Builders of phone, battery and solar assembly lines need a ready-made XYZ gantry of covered linear modules. It bolts into their machine and carries a gripper, camera or dispenser over a work area. Today they put such axes together themselves, and lose weeks to aligning, wiring and sealing them. The gantry works indoors at 10 to 40 °C, two shifts a day, near glass dust and metal flakes that must stay out of its guides. It stands inside the host machine's guard.

The host builder makes the supports to suit the gantry. Drives and controller are in the host's cabinet, so every cable must end at one place on the fixed part. This is a middle-priced product: cost matters, but a stopped line costs the buyer more. The maker is an ordinary machine builder with cutting, machining, sheet-metal and assembly departments. It can also call on foundries, moulders, extruders, platers and the usual suppliers of motion parts.

| Need | Target or limit |
|---|---|
| Volume | 200 a year |
| Stroke X, Y, Z | 400, 400, 150 mm |
| Payload with tool | 5 kg |
| Speed X, Y, Z | at least 1.5, 0.8, 0.4 m/s |
| Acceleration, level axes, full load | 10 m/s² |
| Repeatability | ±0.1 mm |
| Space, with all that moves (tool excluded) | 1,050 wide, 1,300 deep, 550 mm high |
| Reach below the mounting plane | 40 mm at most |
| Mass | 50 kg at most |
| Tool mounting | four M5 on 52 × 42 mm, two 4 mm dowel holes 42 mm apart on its middle line |
| Supply | 220 V |
| Power failure | the load must not drop |
| Overrun at the speeds above | stopped without damage |
| Earthing | to IEC 60204-1, moving parts included |

## Design

I start with what each axis has to move. Z carries the 5 kg tool and a light slider, say 5.4 kg. Y carries that and the Z module, about 10 kg. X carries all of it and the bridge, about 26 kg. These masses are estimates until the first one is weighed. At 10 m/s² X needs 26 × 10 = 260 N and Y 100 N, plus what the rotating parts take. Z has to hold 5.4 × 9.81 = 53 N.

**Keeping a 670 mm bridge square**

The bridge runs on two bases 670 mm apart. The cheap way is to drive one and let the other follow. With the head at the far side, 540 mm from the driven base, the yaw moment is 10 × 10 × 0.54 + 16 × 10 × 0.335 = 108 N m. The guide blocks that resist it are 100 mm apart, so any give in them shows 6.7 times larger at the far end. I drive both sides.

A ball screw of 20 mm lead would have to turn at 4,500 rpm for 1.5 m/s, and my servos give 3,000. So X gets toothed belts, HTD 5M, 25 mm wide with steel cords, on 24-tooth pulleys that travel 120 mm a turn. A 400 W servo straight on that shaft gives 2π × 0.9 × 3.9 / 0.12 = 184 N at its peak, short of 260. A 3 to 1 belt stage (20 and 60 teeth) lifts this to 551 N, and still leaves 2 m/s.

One servo drives both bases through a 20 mm cross shaft, which saves a second drive and its synchronising. Half the peak thrust puts 275 × 0.0191 = 5.3 N m into the shaft. Over its 490 mm it twists 0.002 rad, or 0.04 mm at the belt; the 15 mm shaft ends add about 0.02. Its clamping couplings can be loosened to set the bridge square.

The weak link is the small belt. The servo's peak pulls 3.9 / 0.0159 = 245 N in it, and it bears 270. A wider belt would make the case stick out further. This one is set to 100 N a run, so above a pull of 200 N its slack side goes loose, and whether it then skips teeth is to be tested. Until that is settled, the host's drive must be limited to 3.1 N m, which pulls 195 N. The 260 N on X ask only 116 N of it. The case hangs 28 mm below the mounting plane, outside the base. It leans up by 3°, since the servo would otherwise dip 1 mm below that plane.

**Hanging a column on the bridge**

The Y module could lie flat on the beam, but then the column needs an angle plate that reaches over its edge. I put the module on edge on the beam's front, so a flat 16 mm adapter carries Z. The beam is a 790 × 36 × 108 mm extrusion with three chambers. Its weak direction has about 268,000 mm⁴, so 100 N at mid-span bends it 100 × 670³ / (48 × 70,000 × 268,000) = 0.03 mm.

Tool and column hang ahead of the Y rails and tip them with about 11 N m at rest, with the tool's mass at its mounting face. Two 9 mm rails 47 mm apart turn this into 120 N a block, against a rating of 2.55 kN.

For Y, a direct belt would give 90 N from a 200 W servo, and a reducer would have to ride on the bridge. A 15 × 20 ball screw gives 540 N at peak and 1 m/s with the servo in line. Z has a 12 × 10 screw and a 100 W servo: 181 N rated, 0.5 m/s. A 10 mm lead runs back under load, so this servo has a brake that closes without power. The weight asks 53 × 0.01 / 2π = 0.084 N m of it. Each screw is held by two angular contact bearings at the drive end. Its far bearing floats 1.2 mm either way for length errors and heat.

Z has one 12 mm rail with two blocks, which keeps the column 54 mm wide. The price is that this one rail takes all the roll from a tool that stands far forward. How far it may stand has to be worked out from the blocks' moment rating.

**Keeping dust out without losing stroke**

A bellows that folds to a fifth of its length would take 107 mm at each end of a 430 mm travel. I close each profile with a stainless band 0.1 mm thick, which lies on magnet strips and is lifted through the slider. The tightest wave, on Z, has a radius of about 24 mm. That bends the band to 200,000 × 0.1 / 48 = 417 MPa both ways at each pass, so it is hardened and tempered 420.

**Making 200 a year**

Profiles, carriages and beam are long or constant in section, so they are 6063-T6 extrusions. Rail seats are milled after extruding, because a die doesn't hold guide accuracy. Each master rail bears on a milled shoulder; on X and Y the second has 0.3 mm of room and is lined up by the carriage. Caps, bearing blocks, housings, adapter and case are milled from 6061-T6, since their faces, bores and dowel holes need machining anyway. Trays, brackets, lids and flags are laser-cut stainless 304, bent where needed. The drive shafts are turned C45, and the cross shaft is sawn from bright bar. The earth strap is sawn from 6061-T6 flat bar and drilled. I buy rails, screws, servos, belts, pulleys, couplings, bearings, chains and sensors.

**Cables**

An energy chain outside the left base feeds the bridge, and one on the beam feeds the column. Their radii of 47.5 and 45 mm bend the 6 mm cables to at least 7.5 diameters. All cables end in one box at the rear end of the left tray, with a power and a signal socket. Earth wires run through both chains to studs on foot, beam and column. The left base is bolted to the earthed tray, but the right one would have only greased guides and bearings as its path. So an aluminium strap of 10 × 3 mm, on toothed washers, joins the two pulley housings. It conducts like 13 mm² of copper, against the wires' 2.5, and lies behind the cross shaft, which still lifts out past it.

**Putting it together and getting back in**

Rails go in first, then the carriages. On the bases follow idler, pulley housing, belt and front cap; on Y and Z, where the screw goes in with the carriage, bearings, housing and servo. Bands and slider caps close each module. The cross shaft joins the bases, the beam is set on and squared, then come Y, Z, trays, earth strap, chains and cables. For service, the cross shaft lifts out once its couplings are slid outward. The Y and Z couplings are reached by a key hole in their housings, and the screw nuts are greased from the slider's side. One bolt of the left base lies under the front sensor's plate, which has to be swung aside.

**Check against the brief**

- Stroke: met on X and Y; 405 and 402 mm between the limit sensors. On Z it is 152 mm, but the flag enters those sensors by only 4 mm, so their trip is to be tested.
- Speed: met; 1.5 m/s on X, to which the host's controller must limit it, and 1.0 and 0.5 m/s on Y and Z at 3,000 rpm, against 0.8 and 0.4.
- Payload and acceleration: thrust met, 540 N on Y against 100, and 438 N on X, at the limit of 3.1 N m, against 260. These 260 N take 1.8 N m of a servo rated at 1.27, so its heating over a real cycle is to be tested, and so is Z's roll with a long tool.
- Repeatability: to be tested.
- Width: met, about 915 of 1,050 mm with the Y servo's cables. Height: met, 472 of 550 mm.
- Depth: met, about 1,160 of 1,300 mm. The bases take 764 of it. The X servo's cables reach further back, and with the bridge forward the X chain swings some 210 mm past the front cap. The host must leave that space free.
- Below the mounting plane: met, 33 of 40 mm at Z's lower cap. The bases therefore need risers.
- Mass: about 40 kg, an estimate; to be weighed.
- Tool mounting: met, four M5 on 52 × 42 mm and two 4 mm dowel holes 42 mm apart. Supply: met, all three servos take 220 V.
- Power failure: the brake is there; its holding is to be tested.
- Overrun on X: the buffers take the moving mass's energy at 1.5 m/s, but the shock on guides and tool is to be tested. With the head hard left, about 16 kg brings 18 J to that side's two buffers, which take 32. A servo that still pushes adds at most 551 × 0.009 = 5 J; the turning parts' share has to be worked out. At the axis's own 2 m/s it is 32 J before either, which is too much, so the host's controller must limit X to 1.5 m/s, which is 2,250 rpm of its servo.
- Overrun on Y and Z: limit sensors, then urethane bumpers; their force on nut and bearings has to be worked out, then tested.
- Dust and two-shift life of the bands: to be tested. Life of guides, screws and belts: not shown; it must be calculated from a real cycle's loads.
- 10 to 40 °C: open. From 20 to 40 °C the aluminium beam grows about 0.15 mm more than a steel host frame between the bases; the side load on the guides must be calculated.
- Cables at one place: met for the gantry's own. Missed for the tool's: the X chain has no lane left, so the host must lead them separately. Before release both chains must have room for them, and the box a socket. What has to be worked out is which cables grippers, cameras and dispensers need, and from that the width of chains, trays and box.
- Earthing: missed. Foot, beam and column have earth wires, and the right base has its strap; the Z slider has no wire of its own, and greased guides are no sure path. It must get a bonding wire before release; the whole is then to be tested on each machine. What has to be worked out is the wire's loop, which must follow 168 mm between the bumpers, stay clear of flag, sensors and tool, and bear the bending of two shifts a day. The model still lacks this wire, and the chain room and the socket for the tool's cables.
- 200 a year: the processes suit it. Cost: not costed; that needs quotes and machining times before release.

design.py (build123d, millimetres) builds the pieces and their assembly, and ends with product, the parts list, where each made piece names the folder of its shop programs. Its other words: bodies: what moves as one, the first standing still; joins: how the copies of a body hold; joints: a tree, each at 0 in the pose drawn; stops: copies that meet at the end of a range; loops: pins that close a linkage; couples: gears, screws, belts and cables; cables: drawn only; order: each copy with the way it comes from, and how far; show: about six seconds of the product at work; stands: false if it is held, hung or bolted down; mounted: what a wall, door or bench holds; bends: pressed aside as the other moves; yearly: how many are made in a year; spec: the ratings, loads, sizes and flows of such a product; drives: what moves each axis; tools: tool points with their payload; unit: two parts of one bought reducer or screw. Part 1 of 4:

FILE: design.py
"""Three-axis gantry of covered linear modules: two belt-driven bases (X), a screw-driven beam (Y) and column (Z).

A module's pieces have x along its travel, y across it and z up from its underside.
Pieces on a shaft or screw have z along that axis.
"""
import math
from types import SimpleNamespace as Sizes
from typing import NamedTuple

from build123d import *


UP, DOWN, AHEAD, BACK, LEFT, RIGHT = (0, 0, 1), (0, 0, -1), (1, 0, 0), (-1, 0, 0), (0, 1, 0), (0, -1, 0)
LOW = (Align.CENTER, Align.CENTER, Align.MIN)
BOTH = (-1, 1)

# ---------------------------------------------------------------- standard sizes

PITCH = {2.5: 0.45, 3: 0.5, 4: 0.7, 5: 0.8, 12: 1.5}  # ISO metric coarse, and the cable glands' M12 x 1.5
CLEARANCE = {2.5: 2.9, 3: 3.4, 4: 4.5, 5: 5.5}
COUNTERBORE = {2.5: 5, 3: 6, 4: 8, 5: 9.5}
CAP_HEAD = {2.5: (4.5, 2.5, 2), 3: (5.5, 3, 2.5), 4: (7, 4, 3), 5: (8.5, 5, 4)}  # ISO 4762: across, high, key
BUTTON_HEAD = {3: (5.7, 1.65, 2), 4: (7.6, 2.2, 2.5)}  # ISO 7380
SUNK_HEAD = {3: (6.72, 1.86, 2)}  # ISO 10642
NUT = Sizes(d=4, flats=7, hexagon=3.2, high=5, collar=(6.6, 5.6))  # ISO 10511 M4, with a nylon insert
BEARING_NUT, BEARING_NUT_SLOT = {8: (16, 5.3), 12: (22, 5.4)}, (1.5, 3)  # self-locking, M8 x 1 and M12 x 1: across, high; deep, wide
DRILL_POINT = 118
SHORT_TAP = 8  # depth of thread for the M3 screws of sensors, flags and tray
LEAD_IN = 0.5  # chamfer at the mouth of each seat

# Miniature profile rails, in the sizes common to their makers
RAIL_15 = Sizes(name="miniature 15, standard", kn=4.61, width=15, high=10, waist=12.6, pitch=40, sink=4.5, top=16, gap=4, screw=12,
                block=(42.1, 32), steel=26.7, holes=(20, 25), deep=4, grams_mm=1.06, grams=59)
RAIL_12 = Sizes(name="miniature 12, standard", kn=2.84, width=12, high=8, waist=10, pitch=25, sink=4.5, top=13, gap=3, screw=8,
                block=(34.7, 27), steel=21.7, holes=(15, 20), deep=3.5, grams_mm=0.65, grams=34)
RAIL_9 = Sizes(name="miniature 9, long", kn=2.55, width=9, high=6.5, waist=7.4, pitch=20, sink=3.5, top=10, gap=2, screw=8,
               block=(39.9, 20), steel=29.9, holes=(16, 15), deep=3, grams_mm=0.38, grams=26)
RAIL_HOLE = 3.5

# Ball bearings: bore, outside, width
BEARING = {"6202": (15, 35, 11), "6000": (10, 26, 8), "608": (8, 22, 7), "696": (6, 15, 5), "7001": (12, 28, 8), "708": (8, 22, 7)}

# Round-tooth belts, HTD 5M. back and land: outside and inside the pitch line; tooth: half its outline
HTD5 = dict(pitch=5, back=1.17, land=0.57, tooth=[(0.58, 1.94), (1.07, 1.61), (1.44, 0.97), (1.8, 0)])
LONG_BELT, SHORT_BELT = Sizes(**HTD5, width=25), Sizes(**HTD5, width=15)

# AC servos. Each lead: its hood (from, to, wide, high), where it leaves, and its plug (from, to, wide, thick)
FLANGE_60 = dict(frame=60, corner=6, circle=70, bolt=5, flange=7, spigot=(50, 3), shaft=(14, 30))
FLANGE_40 = dict(frame=40, corner=3, circle=46, bolt=4, flange=5, spigot=(30, 2.5), shaft=(8, 25))
X_SERVO = Sizes(**FLANGE_60, watts=400, torque=(1.27, 3.9), grams=1600, body=125, band=14, encoder=(50, 16), aside=-17,
                power=Sizes(hood=(61, 95, 34, 13), at=80, plug=(48, 76, 14, 12)), signal=Sizes(hood=(113, 139, 30, 10), at=123, plug=(46, 73, 20, 16)))
Y_SERVO = Sizes(**FLANGE_60, watts=200, torque=(0.64, 1.91), grams=1160, body=90, band=14, encoder=(46, 12), aside=17,
                power=Sizes(hood=(32, 60, 28, 11), at=45, plug=(68, 94, 13, 11)), signal=Sizes(hood=(74, 98, 26, 8), at=87, plug=(61, 86, 17, 15)))
Z_SERVO = Sizes(**FLANGE_40, watts=100, torque=(0.32, 0.95), grams=600, body=75, band=20, encoder=(35, 20), aside=10,
                power=Sizes(hood=(36, 60, 22, 13), at=20, plug=(64, 92, 13, 11)), signal=Sizes(hood=(70, 94, 24, 14), at=62, plug=(56, 84, 15, 15)))
SERVO_RPM, EFFICIENCY = 3000, 0.9
SERVO_LEAD, ENCODER_SCREW = 4, (3.8, 2, 1.5)  # its head: across, high, key
ROTOR_IN = 20  # how far the shaft is drawn into its case

# ---------------------------------------------------------------- the three modules
# half, neck, mouth, band: half widths of the body, of the walls above its shoulder, of the opening between their lips, and of the steel band that closes it
# inside: the channel from under the lips down to its middle; groove, line: the scores along side and neck
# at: the slider's middle along the profile; travel: from there, between the bumpers
# body, under, flank, trough, wing: the carriage's length and section; crown: half the length of its top, over which the band is lifted
# pads, blocks, flag, guides, nipple: along the carriage from its middle; guides: the strips that lead the band down, up, up and down
# sensors: limit, home and limit along the profile, and which way each faces. The strokes of 400, 400 and 150 lie between the limits,
#   which trip 15, 13 and 8 before either bumper

X = Sizes(name="X", length=654, half=60, shoulder=38, edge=2, neck=48, mouth=41, height=57, groove=9, line=50, cap=14,
          band=44, cover_screws=31, end_screw=(4, 20, 9.5), end_screws=[(53, 31), (50, 6.5)],
          inside=[(43.5, 11.5), (15.5, 11.5), (15.5, 6), (0, 6)], duct=(45.2, 49.7, 13, 26),  # the sensors' leads lie in the duct, walled off from the bolts
          rail=RAIL_15, rails=(-23.5, 23.5), seat=10, seat_wide=16, rail_from=48, rail_length=600, blocks=(-32, 68), block_screw=12,
          under=[(0, 26), (39.5, 26), (39.5, 24), (42.5, 24)], flank=42.5, trough=(22.5, 34.5), crown=63, guides=(-97, -46, 57, 97),
          at=542, travel=(-3, 432), body=(-50, 91), wing=(63, 57), top=72,
          pad=(10, 10), pad_row=52, pads=(-40, -22, 56), dowel=5, cap_screws=(-11, 44), cap_screw=12, flag=33,
          slider=[(68, 60), (97, 51), (104, 43)], bevel=3, flag_spacer=0, sensor_screws=53.75, sensors=[(146, -1), (505, -1), (575, 1)])
Y = Sizes(name="Y", length=602, half=41, shoulder=39, edge=1, neck=31.5, mouth=26, height=58, groove=20, line=52, cap=14,
          band=28.5, cover_screws=21, end_screw=(3, 16, 8.5), end_screws=[(36, 31), (36.5, 4.5)],
          inside=[(28.5, 33.5), (35, 27), (35, 7.2), (10.5, 7.2), (10.5, 11), (0, 11)], duct=None, end_dowels=(30.5, 3.6),
          rail=RAIL_9, rails=(-23.5, 23.5), seat=6, seat_wide=17, rail_from=32, rail_length=560, blocks=(-42, 42), block_screw=8,
          under=[(0, 40), (9, 40), (9, 14), (13.5, 14), (13.5, 16), (34, 16), (34, 21.5), (27.6, 21.5)], flank=27.6, trough=None, crown=39, guides=(-65, -34, 34, 65),
          at=104, travel=(-4, 424), body=(-78, 62), wing=(47, 38.5), top=72,
          pad=(9, 9), pad_row=34, pads=(-42, 42), dowel=5, cap_screws=(-18, 18), cap_screw=12, flag=-18,
          slider=[(58, 42), (67, 36), (70, 31)], bevel=2, flag_spacer=8, sensor_screws=36, sensors=[(83, 1), (127, 1), (509, 1)],
          servo=Y_SERVO, axis=31, plate=(62, 62, 12), housing=(60, 60, 36), block=26, collar=0, corner=6, key_hole=(6, 10.5), key_turn=90,
          housing_bolt=(4, 20, 10), housing_bolts=(12, 19), housing_bores=(33, 23), spigot=4, fixed="7001", floating="608",
          screw=15, lead=20, drive_end=10, coupling=Sizes(d=30, length=32, screw=(3, 12)), nut=(28, 55), nut_flange=(48, 32, 10), nut_circle=38, nut_screw=(4, 20),
          nut_grams=260, nipple=(-27, 7), bumper=(26, 17, 12), recess=2.5, lead_row=25, distributor=20, clips=(105, 250, 420))
Z = Sizes(name="Z", length=284, half=27, shoulder=18, edge=0.5, neck=21, mouth=13, height=42, groove=None, line=36, cap=12,
          band=15.5, cover_screws=12, end_screw=(3, 16, 8.5), end_screws=[(22.8, 13), (22.8, 5)],
          inside=[(18.5, 7.5), (0, 7.5)], duct=None, end_dowels=(14, 3.75),
          rail=RAIL_12, rails=(0,), seat=6, seat_wide=15, rail_from=32, rail_length=250, blocks=(4, 39.7), block_screw=8,
          under=[(0, 33), (6.5, 33), (6.5, 13), (17.5, 13)], flank=17.5, trough=None, crown=21, guides=(-44.5, -16, 16, 44.5),
          at=63, travel=(-9, 159), body=(-42, 56), wing=(32, 25.5), top=55,
          pad=(10, 9), pad_row=21, pads=(-26, 26), dowel=4, cap_screws=(-13, 13), cap_screw=10, flag=0,
          slider=[(36, 27.5), (47, 22), (49, 18)], bevel=1.5, flag_spacer=8, sensor_screws=24, sensors=[(50, 1), (100, 1), (226, 1)],
          servo=Z_SERVO, axis=26, plate=(52, 54, 9), housing=(52, 54, 50), block=20, collar=6, corner=5, key_hole=(5, 5.5), key_turn=0,
          housing_bolt=(3, 16, 8), housing_bolts=(8, 17), housing_bores=(23, 18), spigot=2, fixed="708", floating="696",
          screw=12, lead=10, drive_end=6, coupling=Sizes(d=20, length=28, screw=(2.5, 8)), nut=(22, 28), nut_flange=(36, 22, 6), nut_circle=29, nut_screw=(3, 12),
          nut_grams=75, nipple=(-18.5, 0), bumper=(21, 13.5, 6), recess=1.5, lead_row=9, distributor=4, clips=(67, 170))

SCORE = (2, 0.6)  # wide, deep
HOLE_PITCH = 100  # of the holes in every shoulder
BOLT_FIRST, BOLT_ROW, BOLT_SEAT, BOLT_HEAD = 31, 54, 31, 10  # the bases' M5 bolts
Y_HOLE_FIRST, Y_HOLE_ROW = 45, 37
Z_HOLE_FIRST, Z_HOLE_ROW = 18, 23.2
Y_MOUNT, Y_MOUNT_ROW, Y_DOWELS, Y_DOWEL_DEEP = (50, 217, 384, 551), 6.5, (130, 470), 7
Z_DOWELS, Z_DOWEL_ROW, Z_DOWEL_DEEP = (68, 168), 12.5, 4
BAND = Sizes(thick=0.1, recess=0.7, play=0.5)  # spring-hard strip; it lies in a recess in the lips, and the slider lifts it as it passes
RIM_BREAK = 0.3  # on the edge of that recess
MAGNET, LIP = (2.5, 1), 4  # the strips that hold the band down: wide, thick; the lips' depth
GUIDE = Sizes(wide=5, thick=1.2, flat=2)  # those in the slider cap run clear of the band where it lies on the lips
WING_GAP, WING_THICK, CROWN_THICK, CROWN_CORNER = 1, 7, 5, 3.5  # the carriage passes the lips and the band by the gap
RAIL_FLOAT = 0.3  # of the second rail of a pair, which is lined up by the carriage
SEAT_RELIEF, KEY_WAY = 11, 4  # ahead of the Z blocks' shoulder; for the key, over the Y blocks' outer screws
NIPPLE = Sizes(thread=3, stud=4, flats=5, hexagon=2, ball=4, high=5.5, bore=1.2, notch=7)
PAD_CORNER, PAD_PROUD, PAD_PLAY = 1.5, 0.3, 0.2
SKIRT_PLAY, SKIRT_CORNER, NOTCH = 0.3, 3.5, 25
CLAMP_THICK = 1.5
NUT_SCREW_ANGLE = 30
BEARING_FLOAT = 1.2  # end room of the far bearing either way, for the lengths of screw and profile and for heat
# The lower Z block runs ahead of its carriage, so Z lands on two bumpers beside the screw, which meet the carriage's flanks above the blocks
END_BUMPER = Sizes(d=10, length=8, row=12.5, height=32, play=0.1)
BEARING_SHIM = 0.5  # picked at assembly, so that the housing nips the fixed bearings' outer rings
HOUSING_SPIGOT, SPIGOT_PLAY = 3, 0.04  # two spigots and the servo's own leave it 0.1 off the screw at most; its coupling takes 0.15
HUB_SHARE, DISC_PACK = 0.34, 1.2  # of a coupling's length; each of its two packs
END_DOWEL = 4
SLOT_SPARE = 2  # the second dowel of each pair lies in a slot that is so much longer than wide

# ---------------------------------------------------------------- the belt drive of X, all of it

AXLE_HEIGHT = 29
PULLEY_TEETH, BELT_TEETH = 24, 302
PULLEY_FACE, PULLEY_FLANGE = 27, (42, 1.5)
IDLER_AT = 25
BELT_CENTRES = (BELT_TEETH - PULLEY_TEETH) * LONG_BELT.pitch / 2
DRIVE_AT = IDLER_AT + BELT_CENTRES
PINION_TEETH, WHEEL_TEETH, REDUCTION_TEETH = 20, 60, 85  # the servo's peak pulls 245 N; the belt bears 270, and is set to 100 N a run
X_LEAD = PULLEY_TEETH * LONG_BELT.pitch * PINION_TEETH / WHEEL_TEETH
PULLEY_RATIO = 360 / (PULLEY_TEETH * LONG_BELT.pitch)  # degrees a millimetre
PULLEY_BOX, PULLEY_BOX_BEVEL = (82, 74, 58), 1
PULLEY_ROOM, PULLEY_ROOM_CORNER = (76, 36, 50), 8.5
BOX_SCREWS = [(27.5, 7), (27.5, 29)]
EARTH_STRAP = Sizes(wide=10, thick=3, end=7, at=(76, -27))  # at: its screw on each pulley housing's top, behind the cross shaft and its couplings' screws
BELT_WINDOW = (30, 48, 3.5)  # in the rear block: wide, high, corner
SHAFT_D = 15
PULLEY_SEAT = Sizes(d=16, press=0.04, cone=2)  # the drive pulley is pressed on, and holds 50 N m without play
SHAFT_CLIP = (14.3, 1.1, 1)  # DIN 471 15 x 1: groove, its width, ring
BORE_CLIP = (37, 1.6, 1.5)  # DIN 472 35 x 1.5
SPACER = (20, 5)
BEARING_AT = PULLEY_FACE / 2 + PULLEY_FLANGE[1] + SPACER[1]
CLIP_AT = BEARING_AT + BEARING["6202"][2]
SHAFT_STUB, SHAFT_INNER, SHAFT_OUTER = 34, 86, 92  # the inner ends let the couplings slide clear of the cross shaft
CROSS_SHAFT_D, SHAFT_COUPLING, SHAFT_GAP = 20, Sizes(d=44, length=50, screw=(5, 16)), 4
IDLER_COLLAR, IDLER_WEB, IDLER_PRESS = 13, 22, 0.012  # N7 seats; the bearings are shut in between the web and the tension blocks
SHIM = (16, 10.1, 1.5)  # DIN 988 10 x 16 x 1.5
TENSION_BLOCK = Sizes(length=24, inner=16.5, outer=28.5, foot=40, foot_thick=5, high=27, axle_deep=8, slot=(9, 4.5), clamp=35, pull=(22.5, 17), pull_deep=17)
BUFFER = Sizes(d=21, ends=15, length=18, stroke=9, joules=16, thread=5, stud=6, row=27.5, height=42.5)
BUFFER_POST = Sizes(flats=8, length=40, stud=7)  # carries a front buffer past the tension block, on the front cap
BUFFER_WASHER = Sizes(d=20, bore=5.3, thick=2)  # backs a front buffer's whole base on its post
BELT_CLAMP = Sizes(near=15, width=44, grooves=14, groove=(29, 3.7, 2.2), screws=((-25, 0, 25), 17), plate=3, squeeze=0.05)
# The case lies outside the base's width, and leans up so that its servo stays above the base's underside
CASE = Sizes(front=57, rear=40, half=38.5, corner=12, deep=35, floor=7, grip=3, wall=6, screws=22, shaft_hole=26, lid=1.5, slide=(-7, 2), belt=21.5, tilt=3)
CASE_SPACER = Sizes(side=56, corner=4, length=24)
NUT_PLATE = Sizes(side=62, corner=6, thick=6, hole=38)
PINION_HUB, PINION_FLANGE = Sizes(d=32, length=9, screw=(4, 12)), (36, 1)
WHEEL_FACE = 17
BUSHING = Sizes(d=28, screws=6, screw=3)  # a pair of cones that its screws draw tight between wheel and shaft

# ---------------------------------------------------------------- bridge, chains and wiring

SPAN = 670  # between the bases' middles
DECK = 33  # Z hangs so far below the bases, and the transfer case 28: they stand on the host machine's risers, 120 wide and 40 high or more
FOOT = Sizes(front=-61, rear=74, thick=14, corner=2, bevel=1, grip=8.5, beam_screws=((19, 37), (-35, 0, 35)), side_screws=(-52, -10), earth=-31)
BEAM = Sizes(length=SPAN + 2 * X.half, deep=36, high=108, at=10, wall=4, chambers=[(8, 34), (40, 70), (76, 103)], corner=2, dowel_slot=8)
Y_START, Y_HEIGHT = -326, 150  # where the Y profile begins, and its middle over the bases' underside
Z_TOP = 263  # of the Z profile
ADAPTER = Sizes(thick=16, half=29, ends=(1, 227), arm=66, corner=5, root=5.5, bevel=1, grip=10, bracket=(13, 12))
DOWEL_LENGTH = {4: 10, 5: 12}

SHEET, BRACKET_SHEET = 1.5, 3  # inside bend radius: one thickness
X_TRAY = Sizes(start=-2, length=662, width=90, high=38, floor=6.5, screws=(80, 250, 410, 558), screw_height=31)
Y_TRAY = Sizes(start=-403, length=691, width=76, high=42, middle=3, screws=(-370, -200, -30, 120), screw_row=29.3, earth=(-385, 14))
TRAY_CORNER, BRACKET_CORNER = 6, 4
# Each cable has its lane across a chain's room
POWER, BRAKE, EARTH, ENCODER, SENSORS = "power", "brake", "earth", "signal", "sensors"
CABLE_D = {POWER: 6, BRAKE: 4.5, EARTH: 4, ENCODER: 6, SENSORS: 4.5}  # the chains bend them to 7.5 diameters or more
X_LANES = {("Y", POWER): -21, ("Z", POWER): -14.4, ("Z", BRAKE): -8.5, ("Y", EARTH): -3.7,
           ("Y", ENCODER): 3.8, ("Z", ENCODER): 10.4, ("Y", SENSORS): 16.3, ("Z", SENSORS): 21.5}
Y_LANES = {("Z", EARTH): 15, ("Z", POWER): 9, ("Z", BRAKE): 3, ("Z", ENCODER): -7, ("Z", SENSORS): -13.5}
X_CHAIN = Sizes(name="X", pitch=36, width=62, high=35, radius=47.5, links=26, fixed=489, bend=434, across=106,
                end=60, end_holes=((34, 50), 14), comb=19, lanes=X_LANES, grams=19)
Y_CHAIN = Sizes(name="Y", pitch=32.5, width=50, high=30, radius=45, links=27, fixed=-320, bend=424, across=0,
                end=42, end_holes=((24, 35), 10), comb=39, lanes=Y_LANES, grams=13)
COMB = Sizes(wall=3, tongue=7, thick=2.5)  # in each end link
TIE = Sizes(wide=3.6, thick=1, corner=1, head=(5, 4), play=0.1)
LINK_PLATE, LINK_PLAY, LINK_PIN, LINK_BAR, LINK_SWING, END_FLOOR = 2.6, 0.2, 8, 2.5, 45, 3
LINK_SKIN, LINK_SLOT = 0.7, 8  # over a link's eyes; between the outer crossbars
X_BRACKET = Sizes(front=-136, shelf=68, reach=80, rear=-2, bottom=1, tail=23)
Y_BRACKET = Sizes(leg=47, reach=102, earth=(8, 24))
CONNECTOR_BOX = Sizes(at=625, length=70, width=84, high=68, corner=5, wall=5, floor=3, room_corner=8.5, lid=3, lid_screws=4.5,
                      sockets=20, feet=(20, 24), columns=(-28.5, -9.5, 9.5, 28.5), rows=(14, 33))
# Each cable's gland: in the box's front (-1) or rear wall, its column and its row
GLANDS = {("Y", POWER): (-1, 3, 0), ("Z", POWER): (-1, 3, 1), ("Z", BRAKE): (-1, 2, 1), ("Y", EARTH): (-1, 2, 0),
          ("Y", ENCODER): (-1, 1, 0), ("Z", ENCODER): (-1, 1, 1), ("Y", SENSORS): (-1, 0, 0), ("Z", SENSORS): (-1, 0, 1),
          ("X", POWER): (1, 3, 0), ("X", ENCODER): (1, 2, 0), ("X", SENSORS): (1, 2, 1)}
GLAND = Sizes(thread=12, stud=8, flats=15, hexagon=3.5, neck=2, dome=16.7, high=22, bore=6.5)  # M12 x 1.5
SOCKET = Sizes(flange=38.1, holes=29.4, thick=2.5, shell=(31.8, 18), rear=(28.6, 14), cutout=29)  # shell size 20
DISTRIBUTOR = Sizes(length=24, wide=16, high=10, screws=(4, 21), pitch=5, socket=4, plug=(11, 4.2, 6), axis=5.5)  # plug: long, wide, high
LATCH = Sizes(wide=1.6, thick=0.8, length=8, root=1.5, barb=(2, 0.5))  # of a sensor's plug, which it also keys
SENSOR = Sizes(tower=7, width=14, high=15, slot=5, floor=4.5, base=4.5, tail=18.5, screws=(13, 3.5))
SENSOR_PLATE = Sizes(thick=4, nose=4, lead_hole=4.5, screws=(24, 31), offset=10.5, length=36, edge=13.2)
X_SENSOR_PLATE = Sizes(thick=SENSOR_PLATE.thick, screws=(28, 40), offset=4, length=45, edge=9.4, lead=5.5, lead_slant=15)
FLAG = Sizes(length=24, above=3.5, below=12.5, screws=12, thick=1.5)  # above and below its screws
FLAG_SPACER_D = 6
LEAD_EXIT = (-47.5, 19.5, 11)  # where the X sensors' leads leave the rear block: across, up, hole
GROMMET = Sizes(bore=8.4, length=10, collar=(14, 1.5), squeeze=0.2)
LEAD_D, LEAD_PITCH = 2.5, 2.6
LEAD_CLIP = Sizes(length=10, wide=11, high=11, wall=1.2, foot=3)
CABLE_CLIP = Sizes(length=16, wide=17, high=11, wall=1.5, foot=2.5)
CABLE_CLIPS = (65, 130)  # along the transfer lid


# ================================================================ holes

class Holes(NamedTuple):
    """A set of like holes. depth is that of the full diameter, or of the thread."""
    kind: str  # drill, tap, ream, bore, mill or slot
    d: float
    into: tuple
    mouths: list
    depth: float
    through: bool = False
    screw: int = 0  # the screw that it clears
    head: tuple = ()  # counterbore: diameter, depth
    sink: float = 0  # countersink: diameter
    pilot: float = 0  # depth of a tap drill that runs on through
    lead: float = 1  # how far a reamer stops short of its drill
    along: tuple = ()  # the way that a slot is long

    @property
    def drilled(self):
        """How deep the drill goes."""
        spare = {"tap": 3 * PITCH.get(self.d, 0), "ream": self.lead}.get(self.kind, 0)
        return self.pilot or self.depth + (0 if self.through else spare)


def clear(screw, into, mouths, thick, grip=None, sunk=False):
    """Clearance holes; with grip, counterbored until so much is left."""
    head = (COUNTERBORE[screw], thick - grip) if grip else ()
    return Holes("drill", CLEARANCE[screw], into, mouths, thick, True, screw, head, SUNK_HEAD[screw][0] if sunk else 0)


def tapped(screw, into, mouths, depth, through=False, pilot=0):
    return Holes("tap", screw, into, mouths, depth, through, screw, pilot=pilot)


def dowel_slot(d, into, pair, depth):
    """For the second dowel of a pair. It points to the first, so that their distance may scatter."""
    return Holes("slot", d, into, pair[1:], depth, along=tuple((Vector(pair[0]) - Vector(pair[1])).normalized()))


def slot_shape(holes):
    with BuildPart() as slot:
        with BuildSketch():
            SlotOverall(holes.d + SLOT_SPARE, holes.d)
        extrude(amount=holes.depth)
    return slot.part


def hole_shape(holes):
    """What one hole takes away, along z from its mouth."""
    r, rim = holes.d / 2, [(0, 0)]
    if max(map(abs, holes.into)) < 1:  # a slanted hole begins above its face
        rim = [(0, -r), (r, -r)]
    if holes.head:
        rim += [(holes.head[0] / 2, 0), (holes.head[0] / 2, holes.head[1]), (r, holes.head[1])]
    elif holes.sink:
        rim += [(holes.sink / 2, 0), (r, holes.sink / 2 - r)]
    else:
        rim += [(r, 0)]
    rim.append((r, holes.depth))
    if holes.through or holes.kind in ("bore", "mill"):
        rim.append((0, holes.depth))
    else:
        core = {"tap": r - PITCH.get(holes.d, 0) / 2, "ream": r - 0.1}.get(holes.kind, r)
        point = 0 if holes.pilot else core / math.tan(math.radians(DRILL_POINT / 2))
        rim += [(core, holes.depth), (core, holes.drilled)] * (core < r) + [(0, holes.drilled + point)]
    with BuildPart() as hole:
        with BuildSketch(Plane.XZ):
            Polygon(*dict.fromkeys(rim), align=None)
        revolve(axis=Axis.Z)
    return hole.part


def drill(table):
    """Cuts each set of holes in the table from the part that is being built."""
    for holes in table.values():
        shape = slot_shape(holes) if holes.along else hole_shape(holes)
        with Locations(*[Plane(mouth, x_dir=holes.along or None, z_dir=holes.into).location for mouth in holes.mouths]):
            add(shape, mode=Mode.SUBTRACT)


def seat(d, into, mouth, depth, through=False):
    """A bored seat with its lead-in."""
    return Holes("bore", d, into, [mouth], depth, through, sink=d + 2 * LEAD_IN)


def round_pocket(d, into, mouth, depth, through=False):
    return Holes("mill", d, into, [mouth], depth, through)


def mirrored(half):
    """A whole outline from one half."""
    return half + [(-y, z) for y, z in reversed(half) if y]


def corners(x, y, z=0):
    return [(a * x, b * y, z) for a in BOTH for b in BOTH]


def spot(frame, point=(0, 0, 0)):
    return [round(c, 4) for c in (frame * Location(point)).position]


def heading(frame, direction):
    return [round(b - a, 4) for a, b in zip(spot(frame), spot(frame, direction))]


def steps_along(first, pitch, end):
    return [first + k * pitch for k in range(int((end - first) // pitch) + 1)]


# ================================================================ pieces that all modules have

def outside(m, top, scored=False):
    """Left half of a module's outline, from the middle of its underside to the top of its neck."""
    def score(y, z):
        return [(y, z - SCORE[0] / 2), (y - SCORE[1], z - SCORE[0] / 4), (y - SCORE[1], z + SCORE[0] / 4), (y, z + SCORE[0] / 2)] if scored and z else []
    return [(0, 0), (m.half - 0.5, 0), (m.half, 0.5), *score(m.half, m.groove), (m.half, m.shoulder - m.edge), (m.half - m.edge, m.shoulder),
            (m.neck, m.shoulder), *score(m.neck, m.line), (m.neck, top - 1), (m.neck - 1, top)]


def band_under(m):
    return m.height - BAND.recess


def profile_section(m):
    """The extrusion's outline and its ducts. Each lip has a recess for the band, and a step for a magnet strip."""
    rim, step, bed = m.band + BAND.play, m.mouth + MAGNET[0], band_under(m)
    lip = [(rim + RIM_BREAK, m.height), (rim, m.height - RIM_BREAK), (rim, bed), (step, bed), (step, bed - MAGNET[1]), (m.mouth, bed - MAGNET[1]), (m.mouth, m.height - LIP), (m.inside[0][0], m.height - LIP)]
    y0, y1, z0, z1 = m.duct or (0, 0, 0, 0)
    return mirrored(outside(m, m.height, True) + lip + m.inside), [[(s * y0, z0), (s * y1, z0), (s * y1, z1), (s * y0, z1)] for s in BOTH if m.duct]


def rail_seats(m):
    """Each rail's milled seat, across: from its free side to its shoulder. Only the master rail bears on that."""
    shoulders = [(row + m.rail.width / 2, 1) if row >= 0 else (row - m.rail.width / 2 - RAIL_FLOAT, -1) for row in m.rails]
    return [(edge - side * m.seat_wide, edge) for edge, side in shoulders]


def rail_holes(m):
    return steps_along(m.rail.pitch / 2, m.rail.pitch, m.rail_length)


def end_screws(m, x):
    return [(x, s * y, z) for y, z in m.end_screws for s in BOTH]


def end_dowels(m, x):
    """They set the ball screw's bearings true to the rails."""
    return [(x, s * m.end_dowels[0], m.end_dowels[1]) for s in BOTH]


def sensor_plate(m):
    return X_SENSOR_PLATE if m is X else SENSOR_PLATE


def sensor_row(m):
    """How far the sensors' slots lie beside the module's middle."""
    return m.sensor_screws + sensor_plate(m).offset


def sensor_screws(m):
    return [(at + way * x, -m.sensor_screws, m.shoulder) for at, way in m.sensors for x in sensor_plate(m).screws]


def profile_holes(m):
    size, length, grip = m.end_screw
    return {"rails": tapped(3, DOWN, [(m.rail_from + x, y, m.seat) for y in m.rails for x in rail_holes(m)], m.seat, through=True),
            "near end": tapped(size, AHEAD, end_screws(m, 0), length - grip + 1.5),
            "far end": tapped(size, BACK, end_screws(m, m.length), length - grip + 1.5)}


END_DOWEL_DEEP = DOWEL_LENGTH[END_DOWEL] / 2 + 0.5


def screw_profile_holes(m):
    return {**profile_holes(m),
            "near dowels": Holes("ream", END_DOWEL, AHEAD, end_dowels(m, 0), END_DOWEL_DEEP, lead=0),
            "far dowels": Holes("ream", END_DOWEL, BACK, end_dowels(m, m.length), END_DOWEL_DEEP, lead=0),
            "distributor": tapped(3, LEFT, [(m.distributor + x, -m.half, m.lead_row) for x in DISTRIBUTOR.screws], m.half - max(y for y, _ in m.inside), through=True)}


def shoulder_row(m, first, row, z):
    return [(x, s * row, z) for x in steps_along(first, HOLE_PITCH, m.length) for s in BOTH]


RIGHT_PROFILE_HOLES = {
    **profile_holes(X),
    "bolts": Holes("drill", CLEARANCE[5], DOWN, shoulder_row(X, BOLT_FIRST, BOLT_ROW, X.shoulder), X.shoulder, True, head=(BOLT_HEAD, X.shoulder - BOLT_SEAT)),
    "tension clamps": tapped(4, DOWN, [(IDLER_AT, s * TENSION_BLOCK.clamp, X.seat) for s in BOTH], X.seat, through=True)}
LEAD_WAY = (0, math.sin(math.radians(X_SENSOR_PLATE.lead_slant)), -math.cos(math.radians(X_SENSOR_PLATE.lead_slant)))  # from under a sensor into the duct
LEFT_PROFILE_HOLES = {
    **RIGHT_PROFILE_HOLES,
    "sensors": tapped(3, DOWN, sensor_screws(X), SHORT_TAP),
    "leads": Holes("drill", SENSOR_PLATE.lead_hole, LEAD_WAY, [(at, X_SENSOR_PLATE.lead - sensor_row(X), X.shoulder) for at, _ in X.sensors], X.shoulder - sum(X.duct[2:]) / 2),
    "tray": tapped(4, RIGHT, [(x, X.half, X_TRAY.screw_height) for x in X_TRAY.screws], 10)}
Y_RIB = Y.inside[-1][1]
Y_PROFILE_HOLES = {
    **screw_profile_holes(Y),
    "shoulder": tapped(3, DOWN, shoulder_row(Y, Y_HOLE_FIRST, Y_HOLE_ROW, Y.shoulder) + sensor_screws(Y), SHORT_TAP),
    "mount": tapped(5, DOWN, [(x, s * Y_MOUNT_ROW, Y_RIB) for x in Y_MOUNT for s in BOTH], Y_RIB, through=True),
    "dowels": Holes("ream", 5, UP, [(x, 0, 0) for x in Y_DOWELS], Y_DOWEL_DEEP + 0.5, lead=0)}
Z_PROFILE_HOLES = {
    **screw_profile_holes(Z),
    "sensors": tapped(3, DOWN, sensor_screws(Z), SHORT_TAP),
    "mount": tapped(4, UP, shoulder_row(Z, Z_HOLE_FIRST, Z_HOLE_ROW, 0), 12, pilot=Z.shoulder),
    "dowels": Holes("ream", 4, UP, [(x, Z_DOWEL_ROW, 0) for x in Z_DOWELS], Z_DOWEL_DEEP + 0.5, lead=0)}
TENSION_SEAT = (X.rail_from - 2, TENSION_BLOCK.foot + 0.5, 7.5)  # milled for the tension blocks: long, out to, corner


def profile(m, holes):
    outline, ducts = profile_section(m)
    with BuildPart() as body:
        with BuildSketch(Plane.YZ):
            Polygon(*outline, align=None)
            for duct in ducts:
                Polygon(*duct, align=None, mode=Mode.SUBTRACT)
        extrude(amount=m.length)
        with BuildSketch(Plane.XY.offset(m.seat)):
            with Locations(*[(m.length / 2, (a + b) / 2) for a, b in rail_seats(m)]):
                Rectangle(m.length, m.seat_wide)
            if m is X:
                RectangleRounded(2 * (TENSION_SEAT[0] + TENSION_SEAT[2]), 2 * TENSION_SEAT[1], TENSION_SEAT[2])
        extrude(amount=2, mode=Mode.SUBTRACT)
        drill(holes)
    return body.part


def make_left_profile(holes=LEFT_PROFILE_HOLES):
    return profile(X, holes)


def make_right_profile(holes=RIGHT_PROFILE_HOLES):
    return profile(X, holes)


def make_y_profile(holes=Y_PROFILE_HOLES):
    return profile(Y, holes)


def make_z_profile(holes=Z_PROFILE_HOLES):
    return profile(Z, holes)


def block_top(m):
    return m.seat + m.rail.top


def carriage_base(m):
    """The face that the heads of the blocks' screws bear on."""
    return block_top(m) + m.block_screw - m.rail.deep + 0.5


def wing_under(m):
    return m.height + WING_GAP


def wing_top(m):
    return wing_under(m) + WING_THICK


def crown_top(m):
    return wing_under(m) + CROWN_THICK


def crown_middle(m):
    return wing_under(m) + CROWN_THICK / 2


def nose_top(m):
    """To this height the carriage is cut down beyond its crown, where the band comes down onto the lips."""
    return m.height - 2


def carriage_section(m):
    """Its body runs under the lips, its neck between them, and its wings come up on either side of the band."""
    neck, chin, inner, wing = m.mouth - WING_GAP, m.height - LIP - WING_GAP, m.band + WING_GAP, m.wing[1]
    middle = [(m.trough[0], crown_top(m)), m.trough, (0, m.trough[1])] if m.trough else [(0, crown_top(m))]
    return mirrored(m.under + [(m.flank, chin), (neck, chin), (neck, wing_under(m)), (wing, wing_under(m)), (wing, m.top), (inner, m.top), (inner, crown_top(m))] + middle)


def pad_spots(m, along, z=0):
    return [(x, s * m.pad_row, z) for x in along for s in BOTH]


def block_screws(m):
    return [(at + x, row + y, carriage_base(m)) for at in m.blocks for row in m.rails for x, y, _ in corners(m.rail.holes[0] / 2, m.rail.holes[1] / 2)]


def flag_screws(m):
    return [(m.flag + s * FLAG.screws / 2, -m.wing[1], crown_middle(m)) for s in BOTH]


def nut_screws(m):
    """About the screw's axis: across, up."""
    angle = math.radians(NUT_SCREW_ANGLE)
    return [(y, z) for y, z, _ in corners(m.nut_circle / 2 * math.cos(angle), m.nut_circle / 2 * math.sin(angle))]


def carriage_holes(m):
    """Those of the blocks' screws that don't stand in the trough or beside the flanks lie in wells."""
    grip, sunk = carriage_base(m) - block_top(m), [p for p in block_screws(m) if (m.trough[0] if m.trough else 0) < abs(p[1]) < m.flank]
    free = [p for p in block_screws(m) if p not in sunk]
    return {**({"blocks": clear(3, DOWN, free, grip)} if free else {}),
            "wells": clear(3, DOWN, [(x, y, crown_top(m)) for x, y, _ in sunk], crown_top(m) - block_top(m), grip),
            "pads": tapped(5, DOWN, pad_spots(m, m.pads, m.top), m.top - wing_under(m), through=True),
            "dowels": Holes("ream", m.dowel, DOWN, pad_spots(m, (0,), m.top), DOWEL_LENGTH[m.dowel] / 2),
            "cap": tapped(3, DOWN, pad_spots(m, m.cap_screws, wing_top(m)), WING_THICK, through=True),
            "flag": tapped(3, LEFT, flag_screws(m), SHORT_TAP)}


def nut_holes(m):
    """The nut's seat and screws, and the way that grease takes from the nipple to the nut's port. That is drilled from the channel's flat roof, before the seat is bored."""
    (size, length), (x, y), roof, way = m.nut_screw, m.nipple, m.under[0][1], NIPPLE.thread - PITCH[NIPPLE.thread]
    return {"nut": seat(m.nut[0], AHEAD, (m.body[0], 0, m.axis), m.nut[1] + (m is Y)),
            "nut screws": tapped(size, AHEAD, [(m.body[0], y, m.axis + z) for y, z in nut_screws(m)], length - m.nut_flange[2] + 1.5),
            "nipple": tapped(NIPPLE.thread, RIGHT, [(x, m.wing[1], crown_middle(m))], NIPPLE.stud + 1, pilot=m.wing[1] - y),
            "grease": Holes("drill", way, UP, [(x, y, roof)], crown_middle(m) - roof)}


# The clamp's middle lies between two teeth of the belt.
BELT_CLAMP_AT = BELT_CLAMP.near + (IDLER_AT - X.at - BELT_CLAMP.near) % LONG_BELT.pitch
BELT_CLAMP_SCREWS = [(x, s * BELT_CLAMP.screws[1]) for x in BELT_CLAMP.screws[0] for s in BOTH]
X_DECK = X.trough[1]
X_CARRIAGE_HOLES = {
    **carriage_holes(X),
    "belt clamp": tapped(4, DOWN, [(BELT_CLAMP_AT + x, y, X_DECK) for x, y in BELT_CLAMP_SCREWS], X_DECK - block_top(X), through=True)}
Y_CARRIAGE_HOLES = {
    **carriage_holes(Y), **nut_holes(Y),
    "key ways": Holes("drill", KEY_WAY, DOWN, [(x, y, wing_top(Y)) for x, y, _ in block_screws(Y) if abs(y) > Y.flank and abs(x) < Y.wing[0]], WING_THICK, True)}
Z_CARRIAGE_HOLES = {**carriage_holes(Z), **nut_holes(Z)}


def carriage(m, holes):
    """Each row of blocks bears on a milled shoulder in its underside."""
    start, end = m.body
    wide = 2 * m.wing[1]
    with BuildPart() as body:
        with BuildSketch(Plane.YZ.offset(start)):
            Polygon(*carriage_section(m), align=None)
        extrude(amount=end - start)
        with BuildSketch(Plane.XY.offset(nose_top(m))):  # wings and crown end under the slider cap
            Rectangle(4 * end, wide)
            Rectangle(2 * m.wing[0], wide, mode=Mode.SUBTRACT)
            if m.crown < m.wing[0]:
                with Locations(*[(s * (m.crown + end / 2), 0) for s in BOTH]):
                    RectangleRounded(end, 2 * (m.band + WING_GAP), CROWN_CORNER)
        extrude(amount=m.top, mode=Mode.SUBTRACT)
        with BuildSketch(Plane.XY.offset(wing_top(m))):  # the pads are left standing
            Rectangle(4 * end, 2 * wide)
            with Locations(*pad_spots(m, (0, *m.pads))):
                RectangleRounded(*m.pad, PAD_CORNER, mode=Mode.SUBTRACT)
        extrude(amount=m.top, mode=Mode.SUBTRACT)
        if m is Z:
            with BuildSketch():  # seat and shoulder of the blocks, behind the nut
                with Locations((start + m.nut[1], m.rail.block[1] / 2)):
                    Rectangle(end - start, wide, align=(Align.MIN, Align.MAX))
                    Rectangle(SEAT_RELIEF, wide, align=(Align.MIN, Align.CENTER))
            extrude(amount=block_top(m), mode=Mode.SUBTRACT)
        drill(holes)
    return body.part


def make_x_carriage(holes=X_CARRIAGE_HOLES):
    return carriage(X, holes)


def make_y_carriage(holes=Y_CARRIAGE_HOLES):
    return carriage(Y, holes)


def make_z_carriage(holes=Z_CARRIAGE_HOLES):
    return carriage(Z, holes)


def slider_top(m):
    return m.top - PAD_PROUD


def slider_holes(m):
    return {"screws": clear(3, DOWN, pad_spots(m, m.cap_screws, slider_top(m)), slider_top(m) - wing_top(m), sunk=True)}


def slider_cap(m, holes):
    quarter = m.slider
    outline = mirrored([(x, -y) for x, y in quarter] + quarter[::-1])
    with BuildPart() as cap:
        with BuildSketch(Plane.XY.offset(wing_under(m))) as plan:
            Polygon(*outline, align=None)
            fillet(plan.vertices(), 2 * m.bevel + 2)
        extrude(amount=slider_top(m) - wing_under(m))
        chamfer(cap.faces().sort_by(Axis.Z)[-1].edges(), m.bevel)
        with BuildSketch(Plane.XY.offset(wing_under(m))):  # room for the wings and the band, and notches for the flag and the nipple
            RectangleRounded(2 * (m.wing[0] + SKIRT_CORNER), 2 * (m.wing[1] + SKIRT_PLAY), SKIRT_CORNER)
            RectangleRounded(2 * (m.guides[-1] - GUIDE.wide), 2 * (m.band + WING_GAP), SKIRT_CORNER)
            with Locations((m.flag, 0)):
                Rectangle(NOTCH, 2 * m.half, align=(Align.CENTER, Align.MAX))
            if m is not X:
                with Locations((m.nipple[0], 0)):
                    Rectangle(NIPPLE.notch, 2 * m.half, align=(Align.CENTER, Align.MIN))
        extrude(amount=WING_THICK, mode=Mode.SUBTRACT)
        with BuildSketch(Plane.XY.offset(wing_top(m))):  # windows for the pads
            with Locations(*pad_spots(m, (0, *m.pads))):
                RectangleRounded(m.pad[0] + 2 * PAD_PLAY, m.pad[1] + 2 * PAD_PLAY, PAD_CORNER + PAD_PLAY)
        extrude(amount=m.top, mode=Mode.SUBTRACT)
        drill(holes)
    return cap.part


X_SLIDER_HOLES, Y_SLIDER_HOLES, Z_SLIDER_HOLES = slider_holes(X), slider_holes(Y), slider_holes(Z)


def make_x_slider_cap(holes=X_SLIDER_HOLES):
    return slider_cap(X, holes)


def make_y_slider_cap(holes=Y_SLIDER_HOLES):
    return slider_cap(Y, holes)


def make_z_slider_cap(holes=Z_SLIDER_HOLES):
    return slider_cap(Z, holes)


def cover_screws(m, x, z):
    return [(x, s * m.cover_screws, z) for s in BOTH]


def clamp_holes(m):
    return clear(3, DOWN, cover_screws(m, 0, CLAMP_THICK), CLAMP_THICK)


def cover_clamp(m):
    with BuildPart() as clamp:
        with BuildSketch():
            RectangleRounded(m.cap - 1, 2 * m.band, 1)
        extrude(amount=CLAMP_THICK)
        drill({"screws": clamp_holes(m)})
    return clamp.part


def make_x_cover_clamp():
    return cover_clamp(X)


def make_y_cover_clamp():
    return cover_clamp(Y)


def make_z_cover_clamp():
    return cover_clamp(Z)


def end_holes(m, outer):
    """Of a piece that closes a profile: its inner face is at x = 0, and its outer face at x = outer."""
    size, _, grip = m.end_screw
    way = math.copysign(1, outer)
    return {"screws": clear(size, (-way, 0, 0), end_screws(m, outer), abs(outer), grip),
            "cover": tapped(3, DOWN, cover_screws(m, way * m.cap / 2, band_under(m)), 6.5)}


def end_plate(m, outer):
    """A plate with the module's outline, low enough for the band to lie on it."""
    with BuildPart() as plate:
        with BuildSketch(Plane.YZ):
            Polygon(*mirrored(outside(m, band_under(m))), align=None)
        extrude(amount=abs(outer), dir=(outer, 0, 0))
    return plate.part


SENSOR_SCREWS = [(SENSOR.screws[0], s * SENSOR.screws[1]) for s in BOTH]


def sensor_plate_holes(plate, lead):
    """The origin lies under the sensor's slot, and y points toward the module."""
    thick = plate.thick
    return {"screws": clear(3, DOWN, [(x, plate.offset, thick) for x in plate.screws], thick),
            "lead": Holes("drill", SENSOR_PLATE.lead_hole, DOWN, [(lead[0], lead[1], thick)], thick, True),
            "sensor": tapped(3, DOWN, [(x, y, thick) for x, y in SENSOR_SCREWS], thick, through=True)}


SENSOR_PLATE_HOLES = sensor_plate_holes(SENSOR_PLATE, (1, 0))
X_SENSOR_PLATE_HOLES = sensor_plate_holes(X_SENSOR_PLATE, (0, X_SENSOR_PLATE.lead))


def make_sensor_plate(holes=SENSOR_PLATE_HOLES):
    p, side = SENSOR_PLATE, SENSOR.width / 2
    with BuildPart() as plate:
        with BuildSketch() as plan:
            Polygon((-p.nose, -side), (SENSOR.tail, -side), (p.screws[0], p.offset - 4.5), (p.length, p.offset - 4.5), (p.length, p.edge), (-p.nose, p.edge), align=None)
            fillet(plan.vertices(), 1)
        extrude(amount=p.thick)
        drill(holes)
    return plate.part


def make_x_sensor_plate(holes=X_SENSOR_PLATE_HOLES):
    p, nose, side = X_SENSOR_PLATE, SENSOR_PLATE.nose, SENSOR.width / 2
    with BuildPart() as plate:
        with BuildSketch():
            with Locations(((p.length - nose) / 2, (p.edge - side) / 2)):
                RectangleRounded(p.length + nose, p.edge + side, 1)
        extrude(amount=p.thick)
        drill(holes)
    return plate.part


FLAG_HOLES = {"screws": clear(3, DOWN, [(s * FLAG.screws / 2, 0, FLAG.thick) for s in BOTH], FLAG.thick)}


def make_flag():
    with BuildPart() as flag:
        with BuildSketch():
            with Locations((0, (FLAG.above - FLAG.below) / 2)):
                RectangleRounded(FLAG.length, FLAG.above + FLAG.below, 2)
        extrude(amount=FLAG.thick)
        drill(FLAG_HOLES)
    return flag.part


# ================================================================ the belt modules

def buffer_spots(x):
    return [(x, s * BUFFER.row, BUFFER.height) for s in BOTH]


def box_screws(x):
    return [(x, s * y, z) for y, z in BOX_SCREWS for s in BOTH]


FRONT_CAP_HOLES = {
    **end_holes(X, -X.cap),
    "tension": clear(5, AHEAD, [(-X.cap, s * TENSION_BLOCK.pull[0], TENSION_BLOCK.pull[1]) for s in BOTH], X.cap, 8.5),
    "posts": tapped(BUFFER.thread, BACK, buffer_spots(0), BUFFER_POST.stud + 1.5)}
REAR_BLOCK_HOLES = {
    **end_holes(X, X.cap),
    "housing": clear(5, AHEAD, box_screws(0), X.cap, 8.5),
    "buffers": tapped(BUFFER.thread, AHEAD, buffer_spots(0), BUFFER.stud + 1.5),
    "leads": Holes("drill", LEAD_EXIT[2], AHEAD, [(0, *LEAD_EXIT[:2])], X.cap, True)}


def make_front_cap(holes=FRONT_CAP_HOLES):
    with BuildPart() as cap:
        add(end_plate(X, -X.cap))
        drill(holes)
    return cap.part


def make_rear_block(holes=REAR_BLOCK_HOLES):
    with BuildPart() as block:
        add(end_plate(X, X.cap))
        with BuildSketch(Plane.YZ):
            with Locations((0, AXLE_HEIGHT)):
                RectangleRounded(*BELT_WINDOW)
        extrude(amount=X.cap, mode=Mode.SUBTRACT)
        drill(holes)
    return block.part


BOX_AXLE = DRIVE_AT - X.length - X.cap
BOX_HALF = PULLEY_BOX[1] / 2
PULLEY_HOUSING_HOLES = {
    "bearings": seat(BEARING["6202"][1], RIGHT, (BOX_AXLE, BOX_HALF, AXLE_HEIGHT), PULLEY_BOX[1], through=True),
    "block": tapped(5, AHEAD, box_screws(0), 13),
    "strap": tapped(4, DOWN, [(*EARTH_STRAP.at, PULLEY_BOX[2])], 8),
    "case": tapped(4, RIGHT, [(BOX_AXLE + x, BOX_HALF, AXLE_HEIGHT + z) for x, z, _ in corners(CASE.screws, CASE.screws)], 10)}


def make_pulley_housing(holes=PULLEY_HOUSING_HOLES):
    bore = BEARING["6202"][1]
    with BuildPart() as housing:
        Box(*PULLEY_BOX, align=(Align.MIN, Align.CENTER, Align.MIN))
        chamfer(housing.edges().filter_by(Axis.Y).group_by(Axis.X)[-1], PULLEY_BOX_BEVEL)
        chamfer([edge for side in housing.faces().filter_by(Axis.Y) for edge in side.edges()], PULLEY_BOX_BEVEL)
        with BuildSketch(Plane.YZ):  # the pulley's room opens toward the profile
            with Locations((0, AXLE_HEIGHT)):
                RectangleRounded(*PULLEY_ROOM[1:], PULLEY_ROOM_CORNER)
        extrude(amount=PULLEY_ROOM[0], mode=Mode.SUBTRACT)
        drill(holes)
        if holes:
            with Locations(*[(BOX_AXLE, s * (CLIP_AT + BORE_CLIP[1] / 2), AXLE_HEIGHT) for s in BOTH]):
                Cylinder(BORE_CLIP[0] / 2, BORE_CLIP[1], rotation=(90, 0, 0), mode=Mode.SUBTRACT)
            with Locations((BOX_AXLE, LEAD_IN / 2 - BOX_HALF, AXLE_HEIGHT)):
                Cone(bore / 2, bore / 2 + LEAD_IN, LEAD_IN, rotation=(90, 0, 0), mode=Mode.SUBTRACT)
    return housing.part


def tension_holes(side):
    """The block stands on z = 0, with its axle over x = 0."""
    t = TENSION_BLOCK
    return {"axle": Holes("ream", BEARING["6000"][0], (0, side, 0), [(0, side * t.inner, AXLE_HEIGHT - X.seat)], t.outer - t.inner, True),
            "pull": tapped(5, AHEAD, [(-t.length / 2, side * t.pull[0], t.pull[1] - X.seat)], t.pull_deep)}

def tension_block(side, holes):
    t = TENSION_BLOCK
    section = [(t.inner, 0), (t.foot, 0), (t.foot, t.foot_thick), (t.outer, t.foot_thick), (t.outer, t.high), (t.inner, t.high)]
    with BuildPart() as block:
        with BuildSketch(Plane.YZ):
            Polygon(*section, align=None)
        extrude(amount=t.length / 2, both=True)
        with BuildSketch():
            with Locations((0, t.clamp)):
                SlotOverall(*t.slot)
        extrude(amount=t.foot_thick, mode=Mode.SUBTRACT)
        if side < 0:
            mirror(about=Plane.XZ, mode=Mode.REPLACE)
        drill(holes)
    return block.part


LEFT_TENSION_HOLES, RIGHT_TENSION_HOLES = tension_holes(1), tension_holes(-1)


def make_left_tension_block(holes=LEFT_TENSION_HOLES):
    return tension_block(1, holes)


def make_right_tension_block(holes=RIGHT_TENSION_HOLES):
    return tension_block(-1, holes)


PULLEY_HALF = PULLEY_FACE / 2 + PULLEY_FLANGE[1]
IDLER_BEARING_AT = PULLEY_HALF - BEARING["6000"][2]
AXLE_HALF = TENSION_BLOCK.inner + TENSION_BLOCK.axle_deep


def make_idler_axle():
    with BuildPart() as axle:
        Cylinder(BEARING["6000"][0] / 2, 2 * AXLE_HALF)
        chamfer(axle.edges().filter_by(GeomType.CIRCLE), LEAD_IN)
        Cylinder(IDLER_COLLAR / 2, 2 * IDLER_BEARING_AT)
    return axle.part


CASE_AT = BOX_HALF + CASE_SPACER.length
WHEEL_AT = -(CASE_AT + CASE.belt)  # along the left drive shaft, whose z points inward
LEFT_SHAFT, RIGHT_SHAFT = (-SHAFT_OUTER, SHAFT_INNER), (-SHAFT_INNER, SHAFT_STUB)
SHAFT_GROOVES = (-CLIP_AT - SHAFT_CLIP[1], CLIP_AT)


def shaft_outline(ends):
    """Radius and z: a journal, the pulley's seat between two lead-in cones, and the other journal."""
    r, seat_r, land = SHAFT_D / 2, (PULLEY_SEAT.d + PULLEY_SEAT.press) / 2, PULLEY_HALF - PULLEY_SEAT.cone
    return [(r, ends[0]), (r, -PULLEY_HALF), (seat_r, -land), (seat_r, land), (r, PULLEY_HALF), (r, ends[1])]


def drive_shaft(ends):
    with BuildPart() as shaft:
        with BuildSketch(Plane.XZ):
            Polygon((0, ends[0]), *shaft_outline(ends), (0, ends[1]), align=None)
        revolve(axis=Axis.Z)
        rims = shaft.edges().filter_by(GeomType.CIRCLE).sort_by(Axis.Z)
        chamfer([rims[0], rims[-1]], LEAD_IN)
        with BuildSketch(*[Plane.XY.offset(z) for z in SHAFT_GROOVES]):
            Circle(SHAFT_D)
            Circle(SHAFT_CLIP[0] / 2, mode=Mode.SUBTRACT)
        extrude(amount=SHAFT_CLIP[1], mode=Mode.SUBTRACT)
    return shaft.part


def make_left_drive_shaft():
    return drive_shaft(LEFT_SHAFT)


def make_right_drive_shaft():
    return drive_shaft(RIGHT_SHAFT)


SPACER_BORE = SHAFT_D + 0.1


def make_pulley_spacer():
    with BuildPart() as spacer:
        Cylinder(SPACER[0] / 2, SPACER[1], align=LOW)
        Hole(SPACER_BORE / 2)
    return spacer.part


CROSS_SHAFT_LENGTH = SPAN - 2 * (SHAFT_INNER + SHAFT_GAP)


def make_cross_shaft():
    with BuildPart() as shaft:
        Cylinder(CROSS_SHAFT_D / 2, CROSS_SHAFT_LENGTH)
    return shaft.part


EARTH_STRAP_HOLES = {"screws": clear(4, DOWN, [(s * SPAN / 2, 0, EARTH_STRAP.thick) for s in BOTH], EARTH_STRAP.thick)}


def make_earth_strap():
    with BuildPart() as strap:
        Box(SPAN + 2 * EARTH_STRAP.end, EARTH_STRAP.wide, EARTH_STRAP.thick, align=LOW)
        drill(EARTH_STRAP_HOLES)
    return strap.part


def pitch_radius(belt, teeth):
    return teeth * belt.pitch / (2 * math.pi)


UPPER_RUN = AXLE_HEIGHT + pitch_radius(LONG_BELT, PULLEY_TEETH)
CLAMP_LAND = round(UPPER_RUN - LONG_BELT.land - X_DECK, 2)
CLAMP_HIGH = CLAMP_LAND + LONG_BELT.land + LONG_BELT.back - BELT_CLAMP.squeeze
CLAMP_LENGTH = BELT_CLAMP.grooves * LONG_BELT.pitch
BELT_CLAMP_HOLES = {"screws": clear(4, DOWN, [(x, y, CLAMP_HIGH) for x, y in BELT_CLAMP_SCREWS], CLAMP_HIGH)}
BELT_PLATE_HOLES = {"screws": clear(4, DOWN, [(x, y, BELT_CLAMP.plate) for x, y in BELT_CLAMP_SCREWS], BELT_CLAMP.plate)}


def make_belt_clamp(holes=BELT_CLAMP_HOLES):
    """It holds seven teeth of each end of the belt. Six screws draw its plate and it down onto the carriage's deck."""
    c = BELT_CLAMP
    with BuildPart() as clamp:
        Box(CLAMP_LENGTH, c.width, CLAMP_HIGH, align=LOW)
        with Locations((0, 0, CLAMP_LAND)):  # the belt lies between two rims
            Box(CLAMP_LENGTH, LONG_BELT.width + 1, CLAMP_HIGH, align=LOW, mode=Mode.SUBTRACT)
        with BuildSketch(Plane.XY.offset(CLAMP_LAND - c.groove[2])):  # HTD 5M teeth
            with GridLocations(LONG_BELT.pitch, 1, c.grooves, 1):
                SlotOverall(*c.groove[:2], rotation=90)
        extrude(amount=CLAMP_HIGH, mode=Mode.SUBTRACT)
        drill(holes)
    return clamp.part


def make_belt_plate():
    with BuildPart() as plate:
        with BuildSketch():
            RectangleRounded(CLAMP_LENGTH, BELT_CLAMP.width, 2)
        extrude(amount=BELT_CLAMP.plate)
        drill(BELT_PLATE_HOLES)
    return plate.part


def belt_centres(belt, teeth, n1, n2):
    """The distance between two pulleys at which an endless belt is taut."""
    r1, r2, centres = pitch_radius(belt, n1), pitch_radius(belt, n2), teeth * belt.pitch / 3
    for _ in range(30):
        a = math.asin((r1 - r2) / centres)
        centres = (teeth * belt.pitch - r1 * (math.pi + 2 * a) - r2 * (math.pi - 2 * a)) / (2 * math.cos(a))
    return centres


def bolt_square(servo, z=0, x=0):
    half = servo.circle / 2 * math.cos(math.radians(45))
    return [(x + a, b, z) for a, b, _ in corners(half, half)]


def polar(radius, degrees, x=0, y=0):
    return x + radius * math.cos(math.radians(degrees)), y + radius * math.sin(math.radians(degrees))


SERVO_AT = belt_centres(SHORT_BELT, REDUCTION_TEETH, WHEEL_TEETH, PINION_TEETH)
CASE_END = SERVO_AT + CASE.rear
CASE_CORNER_AT = (CASE_END - CASE.corner, CASE.half - CASE.corner)
# The direction in which the case's straight side faces
CASE_SIDE = math.degrees(math.atan2(*CASE_CORNER_AT[::-1]) + math.acos((CASE.front - CASE.corner) / math.hypot(*CASE_CORNER_AT)))
CASE_SPIGOT = BEARING["6202"][1] - SPIGOT_PLAY
CASE_SCREWS = [(*polar(math.sqrt(2) * CASE.screws, angle + CASE.tilt), CASE.floor) for angle in range(45, 360, 90)]
LID_SCREWS = [(x, s * y) for x, y in (polar(CASE.front - CASE.wall / 2, 145), polar(CASE.front - CASE.wall / 2, CASE_SIDE),
                                      polar(CASE.corner - CASE.wall / 2, 45, *CASE_CORNER_AT)) for s in BOTH]
CASE_HOLES = {
    "shaft": round_pocket(CASE.shaft_hole, DOWN, (0, 0, CASE.floor), CASE.floor + HOUSING_SPIGOT, through=True),
    "housing": clear(4, DOWN, CASE_SCREWS, CASE.floor, CASE.grip),
    "jack": clear(4, BACK, [(CASE_END, 0, CASE.floor + NUT_PLATE.thick / 2)], CASE.wall),
    "lid": tapped(3, DOWN, [(x, y, CASE.deep) for x, y in LID_SCREWS], 8)}
CASE_SPACER_HOLES = {
    "shaft": round_pocket(CASE.shaft_hole, UP, (0, 0, -HOUSING_SPIGOT), CASE_SPACER.length + HOUSING_SPIGOT, through=True),
    "case": seat(BEARING["6202"][1], DOWN, (0, 0, CASE_SPACER.length), HOUSING_SPIGOT + 0.5),
    "screws": clear(4, DOWN, corners(CASE.screws, CASE.screws, CASE_SPACER.length), CASE_SPACER.length),
    "distributor": tapped(3, LEFT, [(DISTRIBUTOR.length / 2 - x, -CASE_SPACER.side / 2, CASE_SPACER.length / 2) for x in DISTRIBUTOR.screws], SHORT_TAP)}
LID_HOLES = {"screws": clear(3, DOWN, [(x, y, CASE.lid) for x, y in LID_SCREWS], CASE.lid)}
NUT_PLATE_HOLES = {
    "pinion": Holes("drill", NUT_PLATE.hole, DOWN, [(0, 0, NUT_PLATE.thick)], NUT_PLATE.thick, True),
    "servo": tapped(X_SERVO.bolt, DOWN, bolt_square(X_SERVO, NUT_PLATE.thick), NUT_PLATE.thick, through=True),
    "jack": tapped(4, BACK, [(NUT_PLATE.side / 2, 0, NUT_PLATE.thick / 2)], (NUT_PLATE.side - NUT_PLATE.hole) / 2 + 0.5, through=True)}


def case_plan(inset=0):
    """Round about the wheel, and tapering to a square end at the servo."""
    big, small = CASE.front - inset, CASE.corner - inset
    with BuildSketch() as plan:
        with BuildLine():
            corner = CenterArc(CASE_CORNER_AT, small, 0, CASE_SIDE)
            side = Line(corner @ 1, polar(big, CASE_SIDE))
            mirror([corner, side], about=Plane.XZ)
            CenterArc((0, 0), big, CASE_SIDE, 360 - 2 * CASE_SIDE)
            Line(*[(CASE_END - inset, s * CASE_CORNER_AT[1]) for s in BOTH])
        make_face()
    return plan.sketch


def make_transfer_case(holes=CASE_HOLES):
    pilot, bolt = X_SERVO.spigot[0] + 0.1, CLEARANCE[X_SERVO.bolt]
    middle, slide = SERVO_AT + sum(CASE.slide) / 2, CASE.slide[1] - CASE.slide[0]
    with BuildPart() as case:
        extrude(case_plan(), amount=CASE.deep, dir=UP)
        extrude(Plane.XY.offset(CASE.floor) * case_plan(CASE.wall), amount=CASE.deep, dir=UP, mode=Mode.SUBTRACT)
        with BuildSketch():  # the servo slides in these slots: in, until the belt passes the pinion's flange, and out by the jack screw
            with Locations((middle, 0)):
                SlotOverall(pilot + slide, pilot)
            with Locations(*bolt_square(X_SERVO, x=middle)):
                SlotOverall(bolt + slide, bolt)
        extrude(amount=CASE.floor, mode=Mode.SUBTRACT)
        with Locations((0, 0, -HOUSING_SPIGOT)):
            Cylinder(CASE_SPIGOT / 2, HOUSING_SPIGOT, align=LOW)
        chamfer(case.faces().sort_by(Axis.Z)[0].edges(), LEAD_IN)
        drill(holes)
    return case.part
